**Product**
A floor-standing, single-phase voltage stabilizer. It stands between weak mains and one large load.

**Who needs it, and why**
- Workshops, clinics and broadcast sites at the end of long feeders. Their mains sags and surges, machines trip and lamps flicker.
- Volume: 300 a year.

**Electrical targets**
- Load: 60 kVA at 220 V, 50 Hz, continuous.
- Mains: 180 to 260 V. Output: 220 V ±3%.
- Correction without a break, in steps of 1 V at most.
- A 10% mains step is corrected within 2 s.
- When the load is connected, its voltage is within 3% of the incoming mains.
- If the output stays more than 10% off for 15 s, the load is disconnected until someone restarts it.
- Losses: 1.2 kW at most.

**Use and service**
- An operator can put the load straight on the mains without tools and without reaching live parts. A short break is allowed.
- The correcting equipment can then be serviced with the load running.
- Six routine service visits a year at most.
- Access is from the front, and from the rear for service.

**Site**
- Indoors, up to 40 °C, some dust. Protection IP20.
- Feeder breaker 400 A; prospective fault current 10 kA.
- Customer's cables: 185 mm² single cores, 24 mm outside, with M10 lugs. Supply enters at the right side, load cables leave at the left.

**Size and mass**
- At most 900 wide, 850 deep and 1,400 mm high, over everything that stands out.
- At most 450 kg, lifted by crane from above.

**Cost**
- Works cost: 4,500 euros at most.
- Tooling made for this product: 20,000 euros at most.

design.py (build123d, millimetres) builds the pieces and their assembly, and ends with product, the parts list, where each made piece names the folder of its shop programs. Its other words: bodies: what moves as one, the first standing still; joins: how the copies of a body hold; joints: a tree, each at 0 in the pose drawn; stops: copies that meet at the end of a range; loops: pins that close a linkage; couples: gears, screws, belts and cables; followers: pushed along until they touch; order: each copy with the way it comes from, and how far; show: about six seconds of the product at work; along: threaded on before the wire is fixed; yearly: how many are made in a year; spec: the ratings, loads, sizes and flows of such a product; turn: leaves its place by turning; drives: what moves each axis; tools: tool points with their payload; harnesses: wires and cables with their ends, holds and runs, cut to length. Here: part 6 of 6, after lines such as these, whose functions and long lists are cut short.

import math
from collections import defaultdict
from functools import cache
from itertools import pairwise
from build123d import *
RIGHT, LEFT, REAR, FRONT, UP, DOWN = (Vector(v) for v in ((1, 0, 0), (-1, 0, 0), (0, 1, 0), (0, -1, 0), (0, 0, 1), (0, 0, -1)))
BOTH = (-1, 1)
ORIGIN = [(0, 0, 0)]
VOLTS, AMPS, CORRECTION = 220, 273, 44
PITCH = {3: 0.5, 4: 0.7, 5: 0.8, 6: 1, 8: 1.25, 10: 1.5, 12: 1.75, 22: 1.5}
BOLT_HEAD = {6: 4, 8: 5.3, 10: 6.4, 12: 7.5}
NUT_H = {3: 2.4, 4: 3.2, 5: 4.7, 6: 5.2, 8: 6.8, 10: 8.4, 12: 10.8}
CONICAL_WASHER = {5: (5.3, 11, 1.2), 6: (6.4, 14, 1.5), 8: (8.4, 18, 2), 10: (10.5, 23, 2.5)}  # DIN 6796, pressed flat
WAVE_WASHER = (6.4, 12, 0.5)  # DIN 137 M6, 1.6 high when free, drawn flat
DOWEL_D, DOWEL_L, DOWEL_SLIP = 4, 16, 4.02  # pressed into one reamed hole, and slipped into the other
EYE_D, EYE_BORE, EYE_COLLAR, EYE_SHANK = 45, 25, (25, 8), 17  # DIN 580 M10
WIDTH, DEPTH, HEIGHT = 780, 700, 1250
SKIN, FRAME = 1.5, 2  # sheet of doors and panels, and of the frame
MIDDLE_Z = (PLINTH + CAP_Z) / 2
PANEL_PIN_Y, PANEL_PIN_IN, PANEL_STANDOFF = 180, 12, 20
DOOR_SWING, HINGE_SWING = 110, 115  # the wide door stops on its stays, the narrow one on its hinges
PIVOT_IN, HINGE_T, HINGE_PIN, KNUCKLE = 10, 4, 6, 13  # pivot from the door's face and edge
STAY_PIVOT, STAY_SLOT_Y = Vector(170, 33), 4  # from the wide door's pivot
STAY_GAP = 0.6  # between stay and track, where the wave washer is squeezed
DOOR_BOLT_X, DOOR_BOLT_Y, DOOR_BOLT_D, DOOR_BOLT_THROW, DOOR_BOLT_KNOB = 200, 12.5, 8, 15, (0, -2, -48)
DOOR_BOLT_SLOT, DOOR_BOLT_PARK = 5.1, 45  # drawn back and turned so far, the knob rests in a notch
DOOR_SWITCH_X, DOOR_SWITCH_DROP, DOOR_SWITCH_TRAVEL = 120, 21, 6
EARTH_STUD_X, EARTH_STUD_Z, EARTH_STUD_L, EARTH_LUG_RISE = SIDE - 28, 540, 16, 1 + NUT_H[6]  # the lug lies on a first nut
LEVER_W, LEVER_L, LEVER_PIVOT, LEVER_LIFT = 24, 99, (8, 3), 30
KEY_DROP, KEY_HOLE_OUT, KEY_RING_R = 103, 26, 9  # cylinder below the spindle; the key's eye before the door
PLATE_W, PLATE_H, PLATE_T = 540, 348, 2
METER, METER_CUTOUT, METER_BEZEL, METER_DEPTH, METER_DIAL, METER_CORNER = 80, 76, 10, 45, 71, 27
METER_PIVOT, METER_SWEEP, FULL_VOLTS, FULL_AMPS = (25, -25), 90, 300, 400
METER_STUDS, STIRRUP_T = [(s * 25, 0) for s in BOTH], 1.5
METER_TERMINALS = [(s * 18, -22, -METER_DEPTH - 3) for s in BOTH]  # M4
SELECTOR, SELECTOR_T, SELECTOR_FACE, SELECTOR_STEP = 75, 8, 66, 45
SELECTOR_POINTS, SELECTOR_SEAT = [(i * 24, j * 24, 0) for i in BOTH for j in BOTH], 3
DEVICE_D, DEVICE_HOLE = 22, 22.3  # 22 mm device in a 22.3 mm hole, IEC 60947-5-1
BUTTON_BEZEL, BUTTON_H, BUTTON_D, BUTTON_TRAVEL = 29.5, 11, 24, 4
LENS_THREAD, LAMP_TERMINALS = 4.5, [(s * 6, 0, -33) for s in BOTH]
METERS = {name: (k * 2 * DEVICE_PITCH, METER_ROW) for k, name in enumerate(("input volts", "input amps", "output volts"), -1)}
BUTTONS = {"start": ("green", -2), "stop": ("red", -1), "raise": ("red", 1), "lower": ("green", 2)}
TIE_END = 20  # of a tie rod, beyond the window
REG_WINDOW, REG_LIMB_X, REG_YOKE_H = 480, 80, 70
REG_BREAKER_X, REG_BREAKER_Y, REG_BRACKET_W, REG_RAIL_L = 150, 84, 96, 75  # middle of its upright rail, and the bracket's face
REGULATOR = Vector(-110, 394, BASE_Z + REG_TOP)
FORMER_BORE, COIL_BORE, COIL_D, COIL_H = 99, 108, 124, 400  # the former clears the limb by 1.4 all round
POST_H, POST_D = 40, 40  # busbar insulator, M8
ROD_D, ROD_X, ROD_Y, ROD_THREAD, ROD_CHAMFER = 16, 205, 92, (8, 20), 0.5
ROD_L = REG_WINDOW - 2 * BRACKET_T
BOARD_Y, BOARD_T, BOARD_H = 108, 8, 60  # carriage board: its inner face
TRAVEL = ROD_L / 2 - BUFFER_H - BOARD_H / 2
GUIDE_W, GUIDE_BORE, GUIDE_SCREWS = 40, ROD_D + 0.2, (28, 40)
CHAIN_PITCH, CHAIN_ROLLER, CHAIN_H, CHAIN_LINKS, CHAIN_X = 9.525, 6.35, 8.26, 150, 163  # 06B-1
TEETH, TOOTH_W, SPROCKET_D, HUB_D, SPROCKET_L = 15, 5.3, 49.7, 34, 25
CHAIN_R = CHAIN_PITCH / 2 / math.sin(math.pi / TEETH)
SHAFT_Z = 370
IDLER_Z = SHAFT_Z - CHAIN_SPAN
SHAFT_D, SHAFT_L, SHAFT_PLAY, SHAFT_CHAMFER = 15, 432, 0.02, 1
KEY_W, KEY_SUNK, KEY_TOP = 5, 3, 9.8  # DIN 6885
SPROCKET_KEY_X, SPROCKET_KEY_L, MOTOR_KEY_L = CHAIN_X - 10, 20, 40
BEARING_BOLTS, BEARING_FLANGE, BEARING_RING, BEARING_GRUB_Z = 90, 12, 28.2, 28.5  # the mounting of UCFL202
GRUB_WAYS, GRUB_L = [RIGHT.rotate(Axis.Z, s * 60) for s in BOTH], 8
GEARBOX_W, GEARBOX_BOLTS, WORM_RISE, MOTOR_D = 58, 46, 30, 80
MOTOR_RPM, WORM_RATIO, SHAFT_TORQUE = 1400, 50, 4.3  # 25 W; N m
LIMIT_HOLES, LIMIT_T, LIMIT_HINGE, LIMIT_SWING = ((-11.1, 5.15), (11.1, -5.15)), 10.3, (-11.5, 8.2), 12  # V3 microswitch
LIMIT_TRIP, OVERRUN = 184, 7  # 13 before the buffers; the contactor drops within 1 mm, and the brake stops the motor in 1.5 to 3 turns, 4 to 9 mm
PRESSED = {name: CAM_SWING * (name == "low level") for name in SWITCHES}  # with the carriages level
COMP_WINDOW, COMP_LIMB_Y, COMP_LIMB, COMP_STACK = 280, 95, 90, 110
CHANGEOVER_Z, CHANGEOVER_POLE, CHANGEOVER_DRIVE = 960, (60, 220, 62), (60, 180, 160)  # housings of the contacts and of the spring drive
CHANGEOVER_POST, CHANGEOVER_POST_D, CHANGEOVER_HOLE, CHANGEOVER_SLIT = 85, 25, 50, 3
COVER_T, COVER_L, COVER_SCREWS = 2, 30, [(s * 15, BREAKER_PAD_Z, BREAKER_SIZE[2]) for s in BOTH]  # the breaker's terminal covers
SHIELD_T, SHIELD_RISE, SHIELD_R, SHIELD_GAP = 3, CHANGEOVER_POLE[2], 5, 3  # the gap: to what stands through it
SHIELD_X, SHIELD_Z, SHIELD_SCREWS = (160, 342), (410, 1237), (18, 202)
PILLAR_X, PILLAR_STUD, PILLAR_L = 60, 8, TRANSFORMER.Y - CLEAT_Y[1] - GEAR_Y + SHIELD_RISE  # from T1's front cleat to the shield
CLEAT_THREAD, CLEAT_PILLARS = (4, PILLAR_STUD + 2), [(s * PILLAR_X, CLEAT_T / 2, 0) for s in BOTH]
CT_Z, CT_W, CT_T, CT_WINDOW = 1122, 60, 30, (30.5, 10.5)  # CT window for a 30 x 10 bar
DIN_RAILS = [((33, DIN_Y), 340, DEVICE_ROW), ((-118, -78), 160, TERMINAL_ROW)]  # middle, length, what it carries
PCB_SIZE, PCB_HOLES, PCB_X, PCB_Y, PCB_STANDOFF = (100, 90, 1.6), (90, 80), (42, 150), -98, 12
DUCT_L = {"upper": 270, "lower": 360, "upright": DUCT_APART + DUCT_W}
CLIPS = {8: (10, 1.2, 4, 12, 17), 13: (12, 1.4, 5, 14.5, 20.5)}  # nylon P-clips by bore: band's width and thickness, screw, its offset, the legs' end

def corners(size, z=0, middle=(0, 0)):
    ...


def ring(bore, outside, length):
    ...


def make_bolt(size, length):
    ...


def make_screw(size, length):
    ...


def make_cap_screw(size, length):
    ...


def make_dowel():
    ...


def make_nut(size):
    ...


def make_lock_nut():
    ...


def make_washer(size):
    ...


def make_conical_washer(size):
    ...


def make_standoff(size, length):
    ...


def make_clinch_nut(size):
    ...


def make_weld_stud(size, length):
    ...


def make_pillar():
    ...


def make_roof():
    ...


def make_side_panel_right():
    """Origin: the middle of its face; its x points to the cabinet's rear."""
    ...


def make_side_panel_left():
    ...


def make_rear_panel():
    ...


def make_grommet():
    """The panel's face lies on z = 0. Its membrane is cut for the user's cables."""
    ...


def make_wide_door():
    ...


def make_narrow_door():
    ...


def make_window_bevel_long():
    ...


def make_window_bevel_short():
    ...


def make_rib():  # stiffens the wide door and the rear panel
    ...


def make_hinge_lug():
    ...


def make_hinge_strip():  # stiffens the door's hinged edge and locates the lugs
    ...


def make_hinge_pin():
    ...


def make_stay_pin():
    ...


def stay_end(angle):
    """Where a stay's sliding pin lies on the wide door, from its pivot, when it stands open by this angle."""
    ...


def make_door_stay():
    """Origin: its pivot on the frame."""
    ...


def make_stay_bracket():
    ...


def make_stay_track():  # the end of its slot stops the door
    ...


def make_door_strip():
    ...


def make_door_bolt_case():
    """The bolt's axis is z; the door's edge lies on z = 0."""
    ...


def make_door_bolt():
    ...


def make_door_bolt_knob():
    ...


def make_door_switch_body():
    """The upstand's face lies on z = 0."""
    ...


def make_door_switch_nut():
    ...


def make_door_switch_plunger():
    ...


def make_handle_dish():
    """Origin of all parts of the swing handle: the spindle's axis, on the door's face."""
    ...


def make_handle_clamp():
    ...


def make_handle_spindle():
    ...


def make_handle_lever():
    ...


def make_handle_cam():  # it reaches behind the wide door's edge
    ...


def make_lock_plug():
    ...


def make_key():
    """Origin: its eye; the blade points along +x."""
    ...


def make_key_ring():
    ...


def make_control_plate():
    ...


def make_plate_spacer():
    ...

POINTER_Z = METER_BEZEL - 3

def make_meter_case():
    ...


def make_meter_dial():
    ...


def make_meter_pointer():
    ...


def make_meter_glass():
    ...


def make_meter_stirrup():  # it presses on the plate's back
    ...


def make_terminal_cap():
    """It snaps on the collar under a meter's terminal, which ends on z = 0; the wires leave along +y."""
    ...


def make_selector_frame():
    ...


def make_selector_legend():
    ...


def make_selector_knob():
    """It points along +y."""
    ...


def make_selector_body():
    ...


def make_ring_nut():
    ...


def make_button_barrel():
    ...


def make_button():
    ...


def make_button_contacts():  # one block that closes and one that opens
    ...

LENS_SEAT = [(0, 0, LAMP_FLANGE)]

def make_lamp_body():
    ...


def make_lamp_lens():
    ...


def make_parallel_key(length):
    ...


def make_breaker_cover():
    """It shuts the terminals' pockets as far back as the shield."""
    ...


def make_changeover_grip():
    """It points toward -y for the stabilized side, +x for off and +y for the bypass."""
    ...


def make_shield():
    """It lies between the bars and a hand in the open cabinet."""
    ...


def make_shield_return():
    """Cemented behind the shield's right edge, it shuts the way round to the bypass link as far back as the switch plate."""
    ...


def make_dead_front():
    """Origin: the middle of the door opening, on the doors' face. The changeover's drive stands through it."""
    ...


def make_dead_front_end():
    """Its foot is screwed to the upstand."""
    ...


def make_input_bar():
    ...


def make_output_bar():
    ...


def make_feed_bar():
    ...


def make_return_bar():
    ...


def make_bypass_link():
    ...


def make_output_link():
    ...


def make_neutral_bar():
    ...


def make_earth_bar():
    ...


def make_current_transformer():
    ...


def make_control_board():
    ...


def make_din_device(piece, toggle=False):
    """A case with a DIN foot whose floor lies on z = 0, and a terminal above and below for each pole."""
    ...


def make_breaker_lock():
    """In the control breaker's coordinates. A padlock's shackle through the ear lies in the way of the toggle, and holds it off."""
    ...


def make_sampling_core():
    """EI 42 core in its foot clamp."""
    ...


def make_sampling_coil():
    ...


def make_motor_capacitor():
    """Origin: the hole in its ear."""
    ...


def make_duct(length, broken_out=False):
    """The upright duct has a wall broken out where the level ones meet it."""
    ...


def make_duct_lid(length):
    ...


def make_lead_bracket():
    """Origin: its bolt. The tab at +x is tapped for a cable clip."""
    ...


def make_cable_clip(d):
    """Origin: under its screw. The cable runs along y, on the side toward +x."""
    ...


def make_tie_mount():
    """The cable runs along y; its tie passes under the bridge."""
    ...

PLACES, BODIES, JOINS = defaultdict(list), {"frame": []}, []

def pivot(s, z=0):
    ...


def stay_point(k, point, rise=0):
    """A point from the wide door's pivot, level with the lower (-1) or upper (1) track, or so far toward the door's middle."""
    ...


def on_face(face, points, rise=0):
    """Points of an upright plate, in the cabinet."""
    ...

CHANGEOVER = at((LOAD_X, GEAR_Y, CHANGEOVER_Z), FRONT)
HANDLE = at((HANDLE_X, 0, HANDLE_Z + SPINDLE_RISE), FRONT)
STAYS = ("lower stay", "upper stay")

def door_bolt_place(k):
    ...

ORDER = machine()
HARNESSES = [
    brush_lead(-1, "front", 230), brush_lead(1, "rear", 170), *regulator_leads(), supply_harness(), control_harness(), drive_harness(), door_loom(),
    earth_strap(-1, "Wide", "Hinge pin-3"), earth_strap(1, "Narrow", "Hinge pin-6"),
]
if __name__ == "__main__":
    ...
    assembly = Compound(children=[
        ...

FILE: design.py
        *[place * make_din_device("Board selector", toggle=True) for place in PLACES["Board selector"]],  # Board selector
        *[place * make_din_device("Control breaker", toggle=True) for place in PLACES["Control breaker"]],  # Control breaker
        *[place * make_din_device("Surge protector") for place in PLACES["Surge protector"]],  # Surge protector
        *[place * make_breaker_lock() for place in PLACES["Breaker lock"]],  # Breaker lock
        *[place * make_duct(DUCT_L["upper"]) for place in PLACES["Duct upper"]],  # Duct upper
        *[place * make_duct(DUCT_L["lower"]) for place in PLACES["Duct lower"]],  # Duct lower
        *[place * make_duct(DUCT_L["upright"], broken_out=True) for place in PLACES["Duct upright"]],  # Duct upright
        *[place * make_sampling_core() for place in PLACES["Sampling core"]],  # Sampling core
        *[place * make_sampling_coil() for place in PLACES["Sampling coil"]],  # Sampling coil
        *[place * make_motor_capacitor() for place in PLACES["Motor capacitor"]],  # Motor capacitor
        *[place * make_control_board() for place in PLACES["Control board"]],  # Control board
        *[place * make_duct_lid(DUCT_L["upper"]) for place in PLACES["Duct lid upper"]],  # Duct lid upper
        *[place * make_duct_lid(DUCT_L["lower"]) for place in PLACES["Duct lid lower"]],  # Duct lid lower
        *[place * make_duct_lid(DUCT_L["upright"]) for place in PLACES["Duct lid upright"]],  # Duct lid upright
        *[place * make_lead_bracket() for place in PLACES["Lead bracket"]],  # Lead bracket
        *[place * make_cable_clip(8) for place in PLACES["Cable clip 8"]],  # Cable clip 8
        *[place * make_cable_clip(13) for place in PLACES["Cable clip 13"]],  # Cable clip 13
        *[place * make_tie_mount() for place in PLACES["Tie mount"]],  # Tie mount
        *[place * make_input_bar() for place in PLACES["Input bar"]],  # Input bar
        *[place * make_current_transformer() for place in PLACES["Current transformer"]],  # Current transformer
        *[place * make_output_bar() for place in PLACES["Output bar"]],  # Output bar
        *[place * make_neutral_bar() for place in PLACES["Neutral bar"]],  # Neutral bar
        *[place * make_earth_bar() for place in PLACES["Earth bar"]],  # Earth bar
        *[place * make_output_link() for place in PLACES["Output link"]],  # Output link
        *[place * make_feed_bar() for place in PLACES["Feed bar"]],  # Feed bar
        *[place * make_return_bar() for place in PLACES["Return bar"]],  # Return bar
        *[place * make_bypass_link() for place in PLACES["Bypass link"]],  # Bypass link
        *[place * make_changeover_grip() for place in PLACES["Changeover grip"]],  # Changeover grip
        *[place * make_pillar() for place in PLACES["Pillar"]],  # Pillar
        *[place * make_shield() for place in PLACES["Shield"]],  # Shield
        *[place * make_shield_return() for place in PLACES["Shield return"]],  # Shield return
        *[place * make_dead_front() for place in PLACES["Dead front"]],  # Dead front
        *[place * make_dead_front_end() for place in PLACES["Dead front end"]],  # Dead front end
        *[place * make_breaker_cover() for place in PLACES["Breaker cover"]],  # Breaker cover
        *[place * make_door_strip() for place in PLACES["Door strip"]],  # Door strip
        *[place * make_door_switch_body() for place in PLACES["Door switch body"]],  # Door switch body
        *[place * make_door_switch_plunger() for place in PLACES["Door switch plunger"]],  # Door switch plunger
        *[place * make_door_switch_nut() for place in PLACES["Door switch nut"]],  # Door switch nut
        *[place * make_wide_door() for place in PLACES["Wide door"]],  # Wide door
        *[place * make_hinge_strip() for place in PLACES["Hinge strip"]],  # Hinge strip
        *[place * make_hinge_lug() for place in PLACES["Hinge lug"]],  # Hinge lug
        *[place * make_window_bevel_long() for place in PLACES["Window bevel long"]],  # Window bevel long
        *[place * make_window_bevel_short() for place in PLACES["Window bevel short"]],  # Window bevel short
        *[place * make_rib() for place in PLACES["Rib"]],  # Rib
        *[place * make_door_bolt_case() for place in PLACES["Door bolt case"]],  # Door bolt case
        *[place * make_plate_spacer() for place in PLACES["Plate spacer"]],  # Plate spacer
        *[place * make_control_plate() for place in PLACES["Control plate"]],  # Control plate
        *[place * make_meter_case() for place in PLACES["Meter case"]],  # Meter case
        *[place * make_meter_dial() for place in PLACES["Meter dial"]],  # Meter dial
        *[place * make_meter_glass() for place in PLACES["Meter glass"]],  # Meter glass
        *[place * make_meter_pointer() for place in PLACES["Meter pointer"]],  # Meter pointer
        *[place * make_meter_stirrup() for place in PLACES["Meter stirrup"]],  # Meter stirrup
        *[place * make_lamp_body() for place in PLACES["Lamp body"]],  # Lamp body
        *[place * make_lamp_lens() for place in PLACES["Lamp lens red"]],  # Lamp lens red
        *[place * make_ring_nut() for place in PLACES["Lamp nut"]],  # Lamp nut
        *[place * make_lamp_lens() for place in PLACES["Lamp lens green"]],  # Lamp lens green
        *[place * make_lamp_lens() for place in PLACES["Lamp lens yellow"]],  # Lamp lens yellow
        *[place * make_button_barrel() for place in PLACES["Button barrel"]],  # Button barrel
        *[place * make_button() for place in PLACES["Button green"]],  # Button green
        *[place * make_ring_nut() for place in PLACES["Button nut"]],  # Button nut
        *[place * make_button_contacts() for place in PLACES["Button contacts"]],  # Button contacts
        *[place * make_button() for place in PLACES["Button red"]],  # Button red
        *[place * make_selector_frame() for place in PLACES["Selector frame"]],  # Selector frame
        *[place * make_selector_body() for place in PLACES["Selector body"]],  # Selector body
        *[place * make_selector_legend() for place in PLACES["Selector legend"]],  # Selector legend
        *[place * make_selector_knob() for place in PLACES["Selector knob"]],  # Selector knob
        *[place * make_hinge_pin() for place in PLACES["Hinge pin"]],  # Hinge pin
        *[place * make_stay_bracket() for place in PLACES["Stay bracket"]],  # Stay bracket
        *[place * make_stay_track() for place in PLACES["Stay track"]],  # Stay track
        *[place * make_door_stay() for place in PLACES["Door stay"]],  # Door stay
        *[place * make_stay_pin() for place in PLACES["Stay pin"]],  # Stay pin
        *[place * make_narrow_door() for place in PLACES["Narrow door"]],  # Narrow door
        *[place * make_handle_dish() for place in PLACES["Handle dish"]],  # Handle dish
        *[place * make_handle_spindle() for place in PLACES["Handle spindle"]],  # Handle spindle
        *[place * make_handle_lever() for place in PLACES["Handle lever"]],  # Handle lever
        *[place * make_lock_plug() for place in PLACES["Lock plug"]],  # Lock plug
        *[place * make_handle_clamp() for place in PLACES["Handle clamp"]],  # Handle clamp
        *[place * make_door_bolt() for place in PLACES["Door bolt"]],  # Door bolt
        *[place * make_door_bolt_knob() for place in PLACES["Door bolt knob"]],  # Door bolt knob
        *[place * make_handle_cam() for place in PLACES["Handle cam"]],  # Handle cam
        *[place * make_terminal_cap() for place in PLACES["Terminal cap"]],  # Terminal cap
        *[place * make_key() for place in PLACES["Key"]],  # Key
        *[place * make_key_ring() for place in PLACES["Key ring"]],  # Key ring
        *[place * make_side_panel_left() for place in PLACES["Side panel left"]],  # Side panel left
        *[place * make_grommet() for place in PLACES["Grommet"]],  # Grommet
        *[place * make_side_panel_right() for place in PLACES["Side panel right"]],  # Side panel right
        *[place * make_rear_panel() for place in PLACES["Rear panel"]],  # Rear panel
        *[place * make_roof() for place in PLACES["Roof"]],  # Roof
        *[place * make_bolt(6, 16) for place in PLACES["Bolt M6x16"]],  # Bolt M6x16
        *[place * make_bolt(6, 20) for place in PLACES["Bolt M6x20"]],  # Bolt M6x20
        *[place * make_bolt(6, 35) for place in PLACES["Bolt M6x35"]],  # Bolt M6x35
        *[place * make_bolt(8, 16) for place in PLACES["Bolt M8x16"]],  # Bolt M8x16
        *[place * make_bolt(8, 20) for place in PLACES["Bolt M8x20"]],  # Bolt M8x20
        *[place * make_bolt(8, 25) for place in PLACES["Bolt M8x25"]],  # Bolt M8x25
        *[place * make_bolt(8, 30) for place in PLACES["Bolt M8x30"]],  # Bolt M8x30
        *[place * make_bolt(8, 55) for place in PLACES["Bolt M8x55"]],  # Bolt M8x55
        *[place * make_bolt(10, 20) for place in PLACES["Bolt M10x20"]],  # Bolt M10x20
        *[place * make_bolt(10, 25) for place in PLACES["Bolt M10x25"]],  # Bolt M10x25
        *[place * make_bolt(10, 30) for place in PLACES["Bolt M10x30"]],  # Bolt M10x30
        *[place * make_bolt(10, 35) for place in PLACES["Bolt M10x35"]],  # Bolt M10x35
        *[place * make_bolt(10, 50) for place in PLACES["Bolt M10x50"]],  # Bolt M10x50
        *[place * make_bolt(10, 120) for place in PLACES["Bolt M10x120"]],  # Bolt M10x120
        *[place * make_bolt(10, 140) for place in PLACES["Bolt M10x140"]],  # Bolt M10x140
        *[place * make_bolt(12, 25) for place in PLACES["Bolt M12x25"]],  # Bolt M12x25
        *[place * make_cap_screw(4, 20) for place in PLACES["Cap screw M4x20"]],  # Cap screw M4x20
        *[place * make_cap_screw(5, 14) for place in PLACES["Cap screw M5x14"]],  # Cap screw M5x14
        *[place * make_clinch_nut(5) for place in PLACES["Clinch nut M5"]],  # Clinch nut M5
        *[place * make_clinch_nut(6) for place in PLACES["Clinch nut M6"]],  # Clinch nut M6
        *[place * make_conical_washer(5) for place in PLACES["Conical washer M5"]],  # Conical washer M5
        *[place * make_conical_washer(6) for place in PLACES["Conical washer M6"]],  # Conical washer M6
        *[place * make_conical_washer(8) for place in PLACES["Conical washer M8"]],  # Conical washer M8
        *[place * make_conical_washer(10) for place in PLACES["Conical washer M10"]],  # Conical washer M10
        *[place * make_dowel() for place in PLACES["Dowel"]],  # Dowel
        *[place * make_lock_nut() for place in PLACES["Lock nut M5"]],  # Lock nut M5
        *[place * make_nut(3) for place in PLACES["Nut M3"]],  # Nut M3
        *[place * make_nut(4) for place in PLACES["Nut M4"]],  # Nut M4
        *[place * make_nut(5) for place in PLACES["Nut M5"]],  # Nut M5
        *[place * make_nut(6) for place in PLACES["Nut M6"]],  # Nut M6
        *[place * make_nut(8) for place in PLACES["Nut M8"]],  # Nut M8
        *[place * make_nut(10) for place in PLACES["Nut M10"]],  # Nut M10
        *[place * make_parallel_key(20) for place in PLACES["Parallel key 20"]],  # Parallel key 20
        *[place * make_parallel_key(40) for place in PLACES["Parallel key 40"]],  # Parallel key 40
        *[place * make_screw(3, 8) for place in PLACES["Screw M3x8"]],  # Screw M3x8
        *[place * make_screw(3, 16) for place in PLACES["Screw M3x16"]],  # Screw M3x16
        *[place * make_screw(4, 8) for place in PLACES["Screw M4x8"]],  # Screw M4x8
        *[place * make_screw(4, 10) for place in PLACES["Screw M4x10"]],  # Screw M4x10
        *[place * make_screw(4, 12) for place in PLACES["Screw M4x12"]],  # Screw M4x12
        *[place * make_screw(4, 14) for place in PLACES["Screw M4x14"]],  # Screw M4x14
        *[place * make_screw(4, 16) for place in PLACES["Screw M4x16"]],  # Screw M4x16
        *[place * make_screw(4, 20) for place in PLACES["Screw M4x20"]],  # Screw M4x20
        *[place * make_screw(5, 8) for place in PLACES["Screw M5x8"]],  # Screw M5x8
        *[place * make_screw(5, 20) for place in PLACES["Screw M5x20"]],  # Screw M5x20
        *[place * make_screw(5, 35) for place in PLACES["Screw M5x35"]],  # Screw M5x35
        *[place * make_screw(6, 12) for place in PLACES["Screw M6x12"]],  # Screw M6x12
        *[place * make_standoff(3, PCB_STANDOFF) for place in PLACES["Standoff M3"]],  # Standoff M3
        *[place * make_standoff(6, PANEL_STANDOFF) for place in PLACES["Standoff M6"]],  # Standoff M6
        *[place * make_washer(4) for place in PLACES["Washer M4"]],  # Washer M4
        *[place * make_washer(6) for place in PLACES["Washer M6"]],  # Washer M6
        *[place * make_washer(8) for place in PLACES["Washer M8"]],  # Washer M8
        *[place * make_washer(10) for place in PLACES["Washer M10"]],  # Washer M10
        *[place * ring(*WAVE_WASHER) for place in PLACES["Wave washer M6"]],  # Wave washer M6
        *[place * make_nut(10) for place in PLACES["Weld nut M10"]],  # Weld nut M10
        *[place * make_nut(12) for place in PLACES["Weld nut M12"]],  # Weld nut M12
        *[place * make_weld_stud(5, 25) for place in PLACES["Weld stud M5x25"]],  # Weld stud M5x25
        *[place * make_weld_stud(6, EARTH_STUD_L) for place in PLACES["Weld stud M6x16"]],  # Weld stud M6x16
        *[place * make_weld_stud(8, 12) for place in PLACES["Weld stud M8x12"]],  # Weld stud M8x12
    ])


def made(material, finish, *names):
    return {name: {"folder": name.lower().replace(" ", "_"), "material": material, "finish": finish} for name in names}


def unit(title, *parts):
    """The parts of one bought unit: name, material, finish, grams and any threads."""
    return {name: {"bought": title, "material": material, "finish": finish, "grams": grams, **({"threads": threads} if threads else {})}
            for name, material, finish, grams, *threads in parts}


def threads(size, depth, points, way, male=False):
    return [{"male": male, "d": size, "pitch": PITCH[size], "from": Vector(p), "to": Vector(p) + way * depth} for p in points]


def standard(kind, norm):
    return {name: {"bought": f"{norm} {name.split()[-1]}"} for name in PLACES if name.rpartition(" ")[0] == kind}


def reading(value, full=FULL_VOLTS):
    return round(METER_SWEEP * value / full)


def hinge(name, on, point, axis, limits=None, moves=None, **more):
    return {"name": name, "type": "hinge", "on": on, "moves": moves or name, "at": point, "axis": axis, **({"range": limits} if limits else {}), **more}


def slide(name, on, point, axis, limits, **more):
    return {"name": name, "type": "slide", "on": on, "moves": name, "at": point, "axis": axis, "range": limits, **more}


GREY, ZINC, TIN, EPOXY = "#d3d5cf paint", "zinc steel", "tin", "#b3a65a plastic"
PIECES = {
    **made("steel DC01", GREY, "Side frame left", "Side frame right", "Plinth front", "Plinth rear", "Cap front", "Cap rear", "Post stiffener", "Sill",
           "Side rail lower", "Side rail upper", "Cross rail", "Terminal rail", "Floor", "Roof", "Side panel left", "Side panel right", "Rear panel",
           "Wide door", "Narrow door", "Window bevel long", "Window bevel short", "Rib", "Hinge strip", "Stay track", "Switch plate", "Control chassis",
           "Dead front", "Dead front end"),
    **made("mild steel S235", GREY, "Regulator rail", "Transformer rail", "Lifting gusset", "Hinge arm", "Hinge lug", "Stay bracket", "Cable anchor"),
    **made("steel DC01", "#06060f paint", "Control plate"),
    **made("grain-oriented electrical steel", "dark grey steel", "Regulator limb", "Regulator yoke", "Transformer limb", "Transformer yoke"),
    **made("pressboard", "#a9793f plastic", "Regulator liner", "Transformer liner"),
    **made("mild steel S235", ZINC, "Regulator clamp lower", "Regulator clamp upper", "Transformer clamp", "Head bracket", "Idler bracket",
           "Motor bracket", "Limit bracket", "Level bracket", "Lead bracket", "Breaker bracket", "Chain arm", "Chain keeper", "Idler spacer", "Door stay"),
    **made("insulation winding", EPOXY, "Regulator former", "Transformer former"),
    **made("filament-wound GRP", EPOXY, "Coil collar"),
    **made("copper winding", "copper", "Regulator winding left", "Regulator winding right", "Primary winding", "Series winding"),
    **made("G10 laminate", EPOXY, "Carriage board", "Rear carriage board", "Limit cam", "Level cam", "Lead cleat", "End block"),
    **made("pultruded GRP", EPOXY, "Duct stick", "Limb wedge"),
    **made("copper ETP", "copper", "Coil strap", "Primary lead", "Series lead", "Series link"),
    **made("copper ETP", TIN, "Brush bar", "Terminal bush", "Primary link", "Input bar", "Output bar", "Feed bar", "Return bar", "Bypass link", "Neutral bar",
           "Output link", "Earth bar", "Earth strip"),
    **made("hardened shaft steel", "chrome", "Guide rod"),
    **made("steel C45", "blackened steel", "Drive shaft"),
    **made("PA6 cast", "red plastic", "Guide block"),
    **made("brass C360", TIN, "Brush holder"),
    **made("brass C260", TIN, "Holder lid"),
    **made("graphite", "graphite", "Brush"),
    **made("stainless steel 304", "stainless steel", "Brush spring"),
    **made("PC V0", "clear", "Shield", "Shield return"),
    **made("FR4", "green plastic", "Control board"),
    **standard("Bolt", "ISO4017"), **standard("Screw", "ISO7045"), **standard("Cap screw", "ISO4762"), **standard("Nut", "ISO4032"),
    **standard("Lock nut", "ISO7040"), **standard("Washer", "ISO7089"), **standard("Wave washer", "DIN137"), **standard("Clinch nut", "CLINCH"),
    "Set screw": {"bought": "ISO4026 M5x8"},
    "Dowel": {"bought": f"ISO2338 {DOWEL_D}x{DOWEL_L}"},
    "Standoff M3": {"bought": f"STANDOFF M3x{PCB_STANDOFF}"},
    "Standoff M6": {"bought": f"STANDOFF M6x{PANEL_STANDOFF}"},
    "Regulator tie rod": {"bought": f"ROD M10x{REG_WINDOW + 2 * TIE_END}"},
    "Transformer tie rod": {"bought": f"ROD M10x{COMP_WINDOW + 2 * TIE_END}"},
    **unit("blind rubber grommet for an 80 mm hole in 1.5 mm sheet", ("Grommet", "rubber EPDM", "black rubber", 26)),
    **unit("self-adhesive foam strip 10 x 7", ("Door strip", "foam", "black rubber", 7)),
    **unit("grooved pin with round head ISO 8746 6 x 16", ("Hinge pin", "steel", ZINC, 5.4)),
    **unit("grooved pin with round head ISO 8746 6 x 10", ("Stay pin", "steel", ZINC, 4.1)),
    **unit("spacer sleeve 12 x 7 x 15, steel", ("Plate spacer", "steel", ZINC, 8.7)),
    **unit("weld-on spring door bolt 8 mm, throw 15, with hold-back notch", ("Door bolt case", "mild steel S235", GREY, 60),
           ("Door bolt", "steel", ZINC, 26, *threads(5, 6, [DOOR_BOLT_KNOB], REAR)), ("Door bolt knob", "steel", ZINC, 7, *threads(5, 8, [DOOR_BOLT_KNOB], REAR, True))),
    **unit("door interlock switch, 2 NO, 250 V 3 A, neck M10, plunger without pull-out position",
           ("Door switch body", "PA6", "black plastic", 14, *threads(10, 10, ORIGIN, UP, True)),
           ("Door switch nut", "steel", ZINC, 2, *threads(10, 3, ORIGIN, UP)), ("Door switch plunger", "PA6", "white plastic", 1)),
    **unit("flush swing handle 146 x 38 with key lock, cam and two keys",
           ("Handle dish", "zinc", "chrome", 120), ("Handle clamp", "steel", ZINC, 45), ("Handle spindle", "zinc", "chrome", 26), ("Handle lever", "zinc", "satin chrome", 70),
           ("Handle cam", "steel", ZINC, 40), ("Lock plug", "brass", "#0c3f7c plastic", 22), ("Key", "brass", "nickel", 7)),
    **unit("split ring 19 mm", ("Key ring", "spring steel", "nickel", 0.7)),
    **unit("weld pin 5 x 8, ISO 13918 UT", ("Weld pin", "mild steel S235", GREY, 1.3)),
    **unit("moving-iron panel meter 80 x 80, class 1.5, 300 V or 400/5 A",
           ("Meter case", "ABS V0", "black plastic", 170, *threads(4, 8, [(*p, -METER_DEPTH) for p in METER_STUDS], DOWN, True), *threads(4, 9, METER_TERMINALS, DOWN, True)),
           ("Meter dial", "aluminium", "#eef1fa paint", 8), ("Meter pointer", "aluminium", "black paint", 0.1),
           ("Meter glass", "glass", "clear", 12), ("Meter stirrup", "steel", ZINC, 26)),
    **unit("snap-on cap for a meter's M4 terminal, open below for the wires", ("Terminal cap", "PVC", "black plastic", 1.4)),
    **unit("rotary cam switch 20 A, 3 positions 1-0-2, 2-pole, plate 75 x 75",
           ("Selector frame", "ABS", "yellow plastic", 30), ("Selector legend", "aluminium", "#dedad6 paint", 10), ("Selector knob", "PA6", "#f8452f plastic", 18),
           ("Selector body", "PA6", "black plastic", 170, *threads(4, 10, [(x, y, -PLATE_T) for x, y, _ in SELECTOR_POINTS], DOWN))),
    **unit("push button 22 mm with chrome bezel and 24 mm cap, spring return, 1 NO + 1 NC, 10 A 400 V",
           ("Button barrel", "zinc", "chrome", 28, *threads(DEVICE_D, 14, ORIGIN, DOWN, True)), ("Button green", "PC", "#55cc62 plastic", 2.5), ("Button red", "PC", "#f5504b plastic", 2.5),
           ("Button nut", "PA6", "grey plastic", 3, *threads(DEVICE_D, 5, [(0, 0, -PLATE_T)], DOWN)), ("Button contacts", "PA6", "grey plastic", 30)),

    **unit("signal lamp 22 mm, LED, 230 V AC, screw terminals",
           ("Lamp body", "PA6", "black plastic", 14, *threads(DEVICE_D, 27, ORIGIN, DOWN, True), *threads(DEVICE_D, LENS_THREAD, LENS_SEAT, UP, True)),
           ("Lamp nut", "PA6", "black plastic", 2, *threads(DEVICE_D, 5, [(0, 0, -PLATE_T)], DOWN)),
           *[(f"Lamp lens {colour}", "PC", f"{shade} plastic", 3.6, *threads(DEVICE_D, LENS_THREAD, LENS_SEAT, UP))
             for colour, shade in (("red", "#c0081f"), ("green", "#08a84a"), ("yellow", "#eea400"))]),
    **unit("busbar insulator 40 high M8", ("Insulator", "BMC with brass inserts", "red plastic", 79, *threads(8, 14, ORIGIN, UP), *threads(8, 14, [(0, 0, POST_H)], DOWN))),
    **unit("male-female hexagon standoff M4 x 30 + 8, 7 across flats, nylon V0",
           ("Pillar", "PA6 V0", "white plastic", 1.4, *threads(4, PILLAR_STUD, ORIGIN, DOWN, True), *threads(4, 10, [UP * PILLAR_L], DOWN))),
    **unit("eye bolt DIN580 M10, 230 kg, steel C15E, zinc-plated", ("Eye bolt", "forged steel C15E", ZINC, 93, *threads(10, EYE_SHANK, ORIGIN, DOWN, True))),
    **unit("brush shunt, copper braid 4 mm2 with ring lug M4", ("Brush shunt", "copper braid", "copper", 3.5)),
    **unit("rubber buffer ring 15 x 28 x 8", ("Buffer", "rubber NBR", "black rubber", 4)),
    **unit("roller chain 06B-1, simplex, 150 pitches", ("Chain", "steel", "grey steel", 585)),
    **unit("sprocket 06B-1, 15 teeth, bore 15, keyway 5", ("Sprocket", "steel C45", "steel", 168, *threads(5, HUB_D / 2 - KEY_TOP, [(HUB_D / 2, 0, SPROCKET_L / 2)], LEFT))),
    **unit("idler sprocket 06B-1, 15 teeth, on a sealed ball bearing, bore 10", ("Idler wheel", "steel C45", "steel", 65), ("Idler ring", "bearing steel 100Cr6", "bright steel", 10)),
    **unit("two-bolt flange ball bearing unit, shaft 15, bolts 90 apart, two M5 grub screws", ("Bearing housing", "cast iron", "green paint", 400),
           ("Bearing ring", "bearing steel 100Cr6", "bright steel", 100,
            *[hole for way in GRUB_WAYS for hole in threads(5, (BEARING_RING - SHAFT_D) / 2, [way * BEARING_RING / 2 + UP * BEARING_GRUB_Z], -way)])),
    **unit("worm gear motor 230 V 25 W, reversible, with spring-applied brake 230 V 0.1 N m, gearbox 50:1, 28 rpm, 4.3 N m, hollow shaft 15",
           ("Gearmotor case", "aluminium", "#b9bcc2 paint", 3200, *threads(6, 12, [(GEARBOX_W / 2, y, z) for y, z, _ in corners((GEARBOX_BOLTS, GEARBOX_BOLTS))], LEFT)),
           ("Gearmotor hub", "steel", "steel", 290)),
    **unit("lever microswitch V3, changeover, roller lever 25 mm, 10 A 250 V", ("Limit switch body", "PBT", "black plastic", 6), ("Limit switch lever", "stainless steel 304", "stainless steel", 0.8)),
    **unit("moulded-case breaker 2-pole 400 A 50 kA, with terminal covers, auxiliary contact, overcurrent trip contact, "
           "undervoltage release and motor operator 24 V DC, reset by hand after an overcurrent trip",
           ("Breaker case", "BMC", "light grey plastic", 4300, *threads(4, 10, [(x, s * y, z) for s in BOTH for x, y, z in COVER_SCREWS], DOWN)),
           ("Breaker pad", "silver-plated copper", "silver", 68, *threads(10, 10, ORIGIN, DOWN)),
           ("Breaker operator", "PC V0", "dark grey plastic", 2800), ("Breaker cover", "PC V0", "dark grey plastic", 25)),
    **unit("enclosed on-load changeover switch I-0-II, 1-pole, 400 A 500 V AC-23, spring drive, arc chutes, auxiliary contact",
           ("Changeover case", "BMC", "black plastic", 2100, *threads(4, 10, corners(SHIELD_SCREWS, SHIELD_RISE), DOWN)), ("Changeover pad", "silver-plated copper", "silver", 67),
           ("Changeover post", "silver-plated copper", "silver", 540, *threads(10, 22, [(0, 0, -CHANGEOVER_POST)], UP)), ("Changeover grip", "PA6-GF30", "red plastic", 85)),
    **unit("current transformer 400/5, window 30.5 x 10.5", ("Current transformer", "PC V0 with iron and copper", "black plastic", 290, *threads(4, 8, [(0, 14, CT_T + 6)], FRONT))),
    **unit("circuit breaker 4-pole C6 230 V 10 kA", ("Control breaker", "PA6-GF30 V0", "white plastic", 400)),
    **unit("padlock fitting for the circuit breaker's toggle, shackle 5 mm", ("Breaker lock", "stainless steel 304", "stainless steel", 5.6)),
    **unit("surge protector type 2, 1-pole + N, 275 V 20 kA, with integral backup fuse", ("Surge protector", "PA6-GF30 V0", "light grey plastic", 210)),
    **unit("modular changeover switch 2-pole 16 A 230 V", ("Board selector", "PA6-GF30 V0", "white plastic", 130)),
    **unit("circuit breaker 1-pole D80 230 V 10 kA, with auxiliary contact", ("Regulator breaker", "PA6-GF30 V0", "white plastic", 230)),
    **unit("rail power supply, 85 to 305 V AC in, 24 V DC 2.5 A 60 W out", ("Power supply", "PC V0", "dark grey plastic", 190)),
    **unit("installation relay 2 NO 16 A, coil 24 V DC", ("Run relay", "PA6-GF30 V0", "white plastic", 85)),
    **unit("modular buzzer 24 V DC 2 W", ("Buzzer", "PA6-GF30 V0", "white plastic", 65)),
    **unit("contactor 3-pole 9 A with 1 NC, coil 24 V DC with varistor suppressor, opens in 15 ms", ("Motor contactor", "PA6-GF30 V0", "dark grey plastic", 230)),
    **unit("feed-through screw terminal for a 35 mm rail, 2.5 mm2, 24 A", ("Rail terminal", "PA6-GF30 V0", "grey plastic", 7.3)),
    **unit("earth terminal for a 35 mm rail, 2.5 mm2", ("Earth terminal", "PA6-GF30 V0", "#8fb832 plastic", 12)),
    **unit("end stop for 35 mm rail", ("End stop", "PA6-GF30 V0", "grey plastic", 8)),
    **unit("sampling transformer EI 42, 220 V to 16 V off load, 3 VA, short-circuit-proof",
           ("Sampling core", "electrical steel", ZINC, 150), ("Sampling coil", "copper", "#d9cfa6 plastic", 45)),
    **unit("motor capacitor 1.8 uF 450 V", ("Motor capacitor", "PP", "black plastic", 22)),
    **unit("self-adhesive cable tie mount 19 x 19", ("Tie mount", "PA6", "white plastic", 0.8)),
}
for length in (*[length for _, length, _ in DIN_RAILS], REG_RAIL_L):
    PIECES |= unit(f"DIN rail 35 x 7.5, slotted, {length} long", (f"DIN rail {length}", "steel", ZINC, round(0.32 * length)))
for name, length in DUCT_L.items():
    PIECES |= unit(f"slotted wiring duct 25 x 40 with lid, {length} long",
                   (f"Duct {name}", "PVC", "grey plastic", round(0.16 * length)), (f"Duct lid {name}", "PVC", "grey plastic", round(0.065 * length)))
for d, (width, _, size, _, _) in CLIPS.items():
    PIECES[f"Cable clip {d}"] = {"bought": f"nylon P-clip {d} mm, {width} wide, M{size}, black", "material": "PA6", "finish": "black plastic", "grams": round(d / 10, 1), "flexible": True}
for size in CONICAL_WASHER:
    PIECES |= unit(f"conical spring washer DIN 6796 M{size}", (f"Conical washer M{size}", "spring steel", ZINC, round(size ** 3 / 160, 1)))
for size in (10, 12):
    PIECES |= unit(f"weld nut DIN 929 M{size}", (f"Weld nut M{size}", "mild steel S235", GREY, size, *threads(size, NUT_H[size], ORIGIN, UP)))
for size, length in ((5, 25), (6, 16), (8, 12)):
    PIECES |= unit(f"weld stud M{size} x {length}, ISO 13918 PT, steel 4.8, copper plated",
                   (f"Weld stud M{size}x{length}", "mild steel S235", "copper plated steel", round(size ** 2 * length / 190, 1), *threads(size, length - 1, [(0, 0, 1)], UP, True)))
for length in (SPROCKET_KEY_L, MOTOR_KEY_L):
    PIECES |= unit(f"parallel key DIN 6885 A 5 x 5 x {length}", (f"Parallel key {length}", "steel C45", "steel", round(0.19 * length, 1)))
PIECES["Guide rod"]["threads"] = threads(*ROD_THREAD, [(0, 0, ROD_L / 2)], DOWN) + threads(*ROD_THREAD, [(0, 0, -ROD_L / 2)], UP)
PIECES["Lead cleat"]["threads"] = threads(*CLEAT_THREAD, CLEAT_PILLARS, FRONT)
PIECES["Guide block"]["threads"] = threads(5, 15, [(x, BOARD_Y - ROD_Y, z) for x, z, _ in corners(GUIDE_SCREWS)], FRONT)

DEGREES_A_MM = 360 / (TEETH * CHAIN_PITCH)  # of the drive shaft, for the carriages' travel
UNLATCHED = {"handle lift": LEVER_LIFT, "handle turn": 90}
NARROW_OPEN = {**UNLATCHED, "narrow door": DOOR_SWING}
BOLTS_DRAWN = {f"{bolt} bolt.slide": DOOR_BOLT_THROW for bolt in ("upper", "lower")}
BOLTS_PARKED = {f"{bolt} bolt.turn": DOOR_BOLT_PARK for bolt in ("upper", "lower")}

product = {
    "name": "Single-phase compensated servo voltage stabilizer, 60 kVA",
    "yearly": 300,
    "pieces": PIECES,
    "bodies": BODIES,
    "joins": JOINS,
    "joints": [
        slide("front carriage", "frame", REGULATOR + (ROD_X, -ROD_Y, 0), UP, [-TRAVEL, TRAVEL]),
        slide("rear carriage", "frame", REGULATOR + (ROD_X, ROD_Y, 0), UP, [-TRAVEL, TRAVEL]),
        hinge("shaft", "frame", REGULATOR + UP * SHAFT_Z, RIGHT),
        hinge("left idler", "frame", REGULATOR + (-CHAIN_X, 0, IDLER_Z), RIGHT),
        hinge("right idler", "frame", REGULATOR + (CHAIN_X, 0, IDLER_Z), RIGHT),
        *[hinge(name, "frame", (seat * Pos(*LIMIT_HINGE, LIMIT_T / 2)).position, -Plane(seat).z_dir, [-pressed, LIMIT_SWING - pressed])
          for (name, pressed), seat in zip(PRESSED.items(), PLACES["Limit switch body"])],
        hinge("narrow door", "frame", pivot(1, MIDDLE_Z), UP, [0, HINGE_SWING], after=UNLATCHED, holds_by="hand"),
        hinge("wide door", "frame", pivot(-1, MIDDLE_Z), DOWN, [0, DOOR_SWING], after={**NARROW_OPEN, **BOLTS_DRAWN, **BOLTS_PARKED}, holds_by=["Wave washer M6-1", "Stay track-1"]),
        *[hinge(name, "frame", stay_point(k, STAY_PIVOT, STAY_GAP + HINGE_T / 2), DOWN) for k, name in zip(BOTH, STAYS)],
        hinge("handle turn", "narrow door", HANDLE.position, FRONT, [0, 90], moves="spindle", after={"handle lift": LEVER_LIFT}, holds_by=["Handle spindle-1", "Handle dish-1"]),
        hinge("handle lift", "spindle", (HANDLE * Pos(0, *LEVER_PIVOT)).position, LEFT, [0, LEVER_LIFT], moves="lever", holds_by=["Handle lever-1", "Handle spindle-1"]),
        hinge("key", "narrow door", (HANDLE * Pos(0, -KEY_DROP)).position, FRONT, [0, 90], holds_by=["Lock plug-1", "Handle dish-1"]),
        *[slide(name, "wide door", door_bolt_place(k).position, DOWN * k, {"slide": [0, DOOR_BOLT_THROW], "turn": [0, DOOR_BOLT_PARK]}, type="turn-slide",
                after={f"{name}.slide": DOOR_BOLT_THROW}, holds_by=[f"Door bolt knob-{n}", f"Door bolt case-{n}"])
          for n, k, name in ((1, -1, "lower bolt"), (2, 1, "upper bolt"))],
        slide("wide door switch", "frame", PLACES["Door switch body"][0].position, FRONT, [0, DOOR_SWITCH_TRAVEL]),
        hinge("changeover", "frame", *on_face(CHANGEOVER, ORIGIN, CHANGEOVER_DRIVE[2]), FRONT, [0, 180], after=NARROW_OPEN, holds_by=["Changeover grip-1", "Changeover case-1"]),
        hinge("selector", "wide door", PLACES["Selector frame"][0].position, REAR, [0, 2 * SELECTOR_STEP], holds_by=["Selector knob-1", "Selector body-1"]),
        *[hinge(name, "wide door", (place * Pos(*METER_PIVOT, POINTER_Z)).position, REAR, [0, METER_SWEEP], holds_by="load") for name, place in zip(METERS, PLACES["Meter case"])],
        *[slide(f"{name} button", "wide door", place.position, REAR, [0, BUTTON_TRAVEL]) for name, place in zip(BUTTONS, PLACES["Button barrel"])],
    ],
    "loops": [{"between": ["wide door", name], "type": "slot", "at": stay_point(k, stay_end(0), -FRAME / 2), "axis": UP, "along": RIGHT} for k, name in zip(BOTH, STAYS)],
    "stops": [
        {"joint": "front carriage", "at": -TRAVEL, "between": ["Guide block-1", "Buffer-1"]},
        {"joint": "front carriage", "at": TRAVEL, "between": ["Guide block-1", "Buffer-3"]},
        {"joint": "wide door", "at": 0, "between": ["Wide door-1", "Door strip-1"]},
        {"joint": "wide door", "at": DOOR_SWING, "between": ["Stay track-1", "Stay pin-1"]},
        {"joint": "narrow door", "at": 0, "between": ["Narrow door-1", "Door strip-1"]},
        {"joint": "narrow door", "at": HINGE_SWING, "between": ["Narrow door-1", "Hinge arm-5"]},
        {"joint": "changeover", "at": 0, "between": ["Changeover grip-1", "Changeover case-1"]},
        {"joint": "changeover", "at": 180, "between": ["Changeover grip-1", "Changeover case-1"]},
    ],
    "couples": [
        {"follows": "shaft", "drive": "front carriage", "ratio": -DEGREES_A_MM, "between": ["Sprocket-2", "Chain arm-1"], "belt": "Chain-2"},
        {"follows": "rear carriage", "drive": "shaft", "ratio": 1 / DEGREES_A_MM, "between": ["Chain arm-3", "Sprocket-1"], "belt": "Chain-1"},
        {"follows": "left idler", "drive": "shaft", "between": ["Idler wheel-1", "Sprocket-1"], "belt": "Chain-1"},
        {"follows": "right idler", "drive": "shaft", "between": ["Idler wheel-2", "Sprocket-2"], "belt": "Chain-2"},
    ],
    "followers": [
        {"joint": "front limit", "between": ["Limit switch lever-1", "Limit cam-1"], "toward": -1},
        {"joint": "rear limit", "between": ["Limit switch lever-2", "Limit cam-2"], "toward": -1},
        {"joint": "low level", "between": ["Limit switch lever-3", "Level cam-1"], "toward": -1},
        {"joint": "high level", "between": ["Limit switch lever-4", "Level cam-1"], "toward": -1},
        {"joint": "wide door switch", "between": ["Door switch plunger-1", "Wide door-1"], "toward": 1},
    ],
    # One motor draws both carriages, which balance each other on the chains; its brake stops and holds them.
    "drives": [{"joint": "front carriage", "by": ["Gearmotor case-1", "Gearmotor hub-1"], "rated": round(SHAFT_TORQUE * 1000 / CHAIN_R),
                "peak": round(1.3 * SHAFT_TORQUE * 1000 / CHAIN_R), "speed": round(MOTOR_RPM / WORM_RATIO / 60 * TEETH * CHAIN_PITCH), "brake": True}],
    # Each carriage lifts its flexible lead.
    "tools": [{"on": f"Brush bar-{n}", "at": REGULATOR + (REG_LIMB_X, s * COIL_D / 2, 0), "payload_kg": 0.3} for n, s in ((1, -1), (2, 1))],
    "order": ORDER,
    "show": [
        {"move": {"start button": BUTTON_TRAVEL, "input volts": reading(VOLTS)}, "seconds": 0.3},
        {"move": {"start button": 0, "output volts": reading(VOLTS), "input amps": reading(AMPS, FULL_AMPS)}, "seconds": 0.5},
        {"move": {"handle lift": LEVER_LIFT}, "seconds": 0.2},
        {"move": UNLATCHED, "seconds": 0.3},
        {"move": NARROW_OPEN, "seconds": 0.5},
        {"move": {"changeover": 180}, "seconds": 0.6},
        {"move": {"stop button": BUTTON_TRAVEL}, "seconds": 0.2},
        {"move": {"stop button": 0, "selector": 2 * SELECTOR_STEP}, "seconds": 0.3},
        {"move": {"raise button": BUTTON_TRAVEL}, "seconds": 0.2},
        {"move": {"front carriage": LIMIT_TRIP + OVERRUN}, "seconds": 1.2, "steady": True},
        {"move": {"raise button": 0, "lower button": BUTTON_TRAVEL}, "seconds": 0.2},
        {"move": {"front carriage": -LIMIT_TRIP - OVERRUN}, "seconds": 2.4, "steady": True},
        {"move": {"lower button": 0, **BOLTS_DRAWN}, "seconds": 0.3},
        {"move": BOLTS_PARKED, "seconds": 0.2},
        {"move": {"wide door": DOOR_SWING}, "seconds": 0.7},
    ],
    # Supplies
    #   Mains: 176 to 264 V, 341 A, from the user's cables on the input and neutral bars; breaker QA, 400 A.
    #   Output: 220 V, 273 A, from T1's series winding by the return bar, changeover QN and the output link to the output bar.
    #   Bypass: from ahead of QA, so that T1, T2 and the drive can be serviced with the load on. The user's feeder breaker, 400 A at most, guards it,
    #   and must be off for work on QA, QN or anything else behind the shield.
    #   Regulator T2: 220 V, 68 A, from the return bar's tap through breaker QR, 80 A, to the upper strap, back through QA's second pole; 25 mm2 flexible.
    #   T1's primary: 0 to 209 V either way, 72 A, from the two brush bars; 25 mm2 flexible in a hanging loop each.
    #   Control: 220 V, 6 A, from the taps of the input, return, output and neutral bars through control breaker QF; sleeved 2.5 mm2 to it, 1 mm2 after it.
    #   24 V DC, 2.5 A, from power supply G on the input, whatever the mains and the brushes' place: coils, buzzer, QA's operator and release, boards; 0.75 mm2.
    #   Boards A1 (working) and A2 (standby): board selector SA gives one of them the 24 V, and the 16 V of sampling transformer TV that it measures.
    # Loads and inputs
    #   Gearmotor, 25 W, with its capacitor: from the input by the wide door's switch SQ1 and contactors KM1 (raise) and KM2 (lower), each locked out by the other's NC contact;
    #   a second pole of either lifts its brake. Drive harness, 5 x 1 mm2.
    #   Limit switches: an NC contact in each contactor's coil. Level switches: from KA to raise, to lower, or, at level, to QA's closing input. Drive harness, 0.75 mm2.
    #   Start: relay KA holds itself while the brushes run level, 3 s at most; QA then closes, KA drops, and the board corrects from the plain mains voltage.
    #   Stop, a board's trip, the open wide door (SQ1), QR, QF or loss of the mains drops QA's undervoltage release; however QA opens, it stays open until the next start.
    #   QA's overcurrent trip contact also breaks that chain, so that no start is taken until QA is reset by hand.
    #   With the wide door open, T1, T2 and the motor are dead. QF takes a padlock for work at the rear. The narrow door opens on the dead front, so QN is thrown with the load on.
    #   Selector, raise and lower buttons, lamps (red: input, green: output, yellow: bypass), voltmeters: terminals XP; door loom. Ammeter: current transformer TA; 2 x 2.5 mm2.
    #   Buzzer HA: the board's trip, which it holds until stop is pressed, and QA's overcurrent trip.
    #   Surge protector FV: input tap, neutral bar and earth bar; 6 mm2.
    #   Earth: a copper bar on the terminal rail for the user's two earths; 2.5 mm2 from it to the rail's earth terminals, and from these
    #   1 mm2 to the motor and 2.5 mm2 to the control plate's stud; a 6 mm2 strap from each door's stud to the frame's; each core by its strip to a clamp;
    #   T1, T2, switch plate, chassis, dead front, panels and roof by their screws, on bare seats.
    "harnesses": HARNESSES,
    "spec": {
        "size": [WIDTH, DEPTH, HEIGHT + BOLT_HEAD[12]],
        "grams": 400000,
        "volts": VOLTS, "amps": AMPS, "hz": 50, "watts": 60000, "ka": 10, "watts_lost": 800, "cooling": "AN", "ip": "IP20",
        "mates": [
            ["Control plate-1", "22 mm hole", PLACES["Button barrel"][0].position, FRONT],
            ["Button barrel-1", "22 mm device"],
            ["Lamp body-1", "22 mm device"],
            ["Input bar-1", "bar end 30"],
            ["Output bar-1", "bar end 30"],
            ["Neutral bar-1", "bar end 30"],
            ["Earth bar-1", "bar end 30"],
            ["DIN rail 340-1", "DIN rail"],
            ["Control breaker-1", "DIN foot"],
            ["Current transformer-1", "CT window 30"],
        ],
    },
}
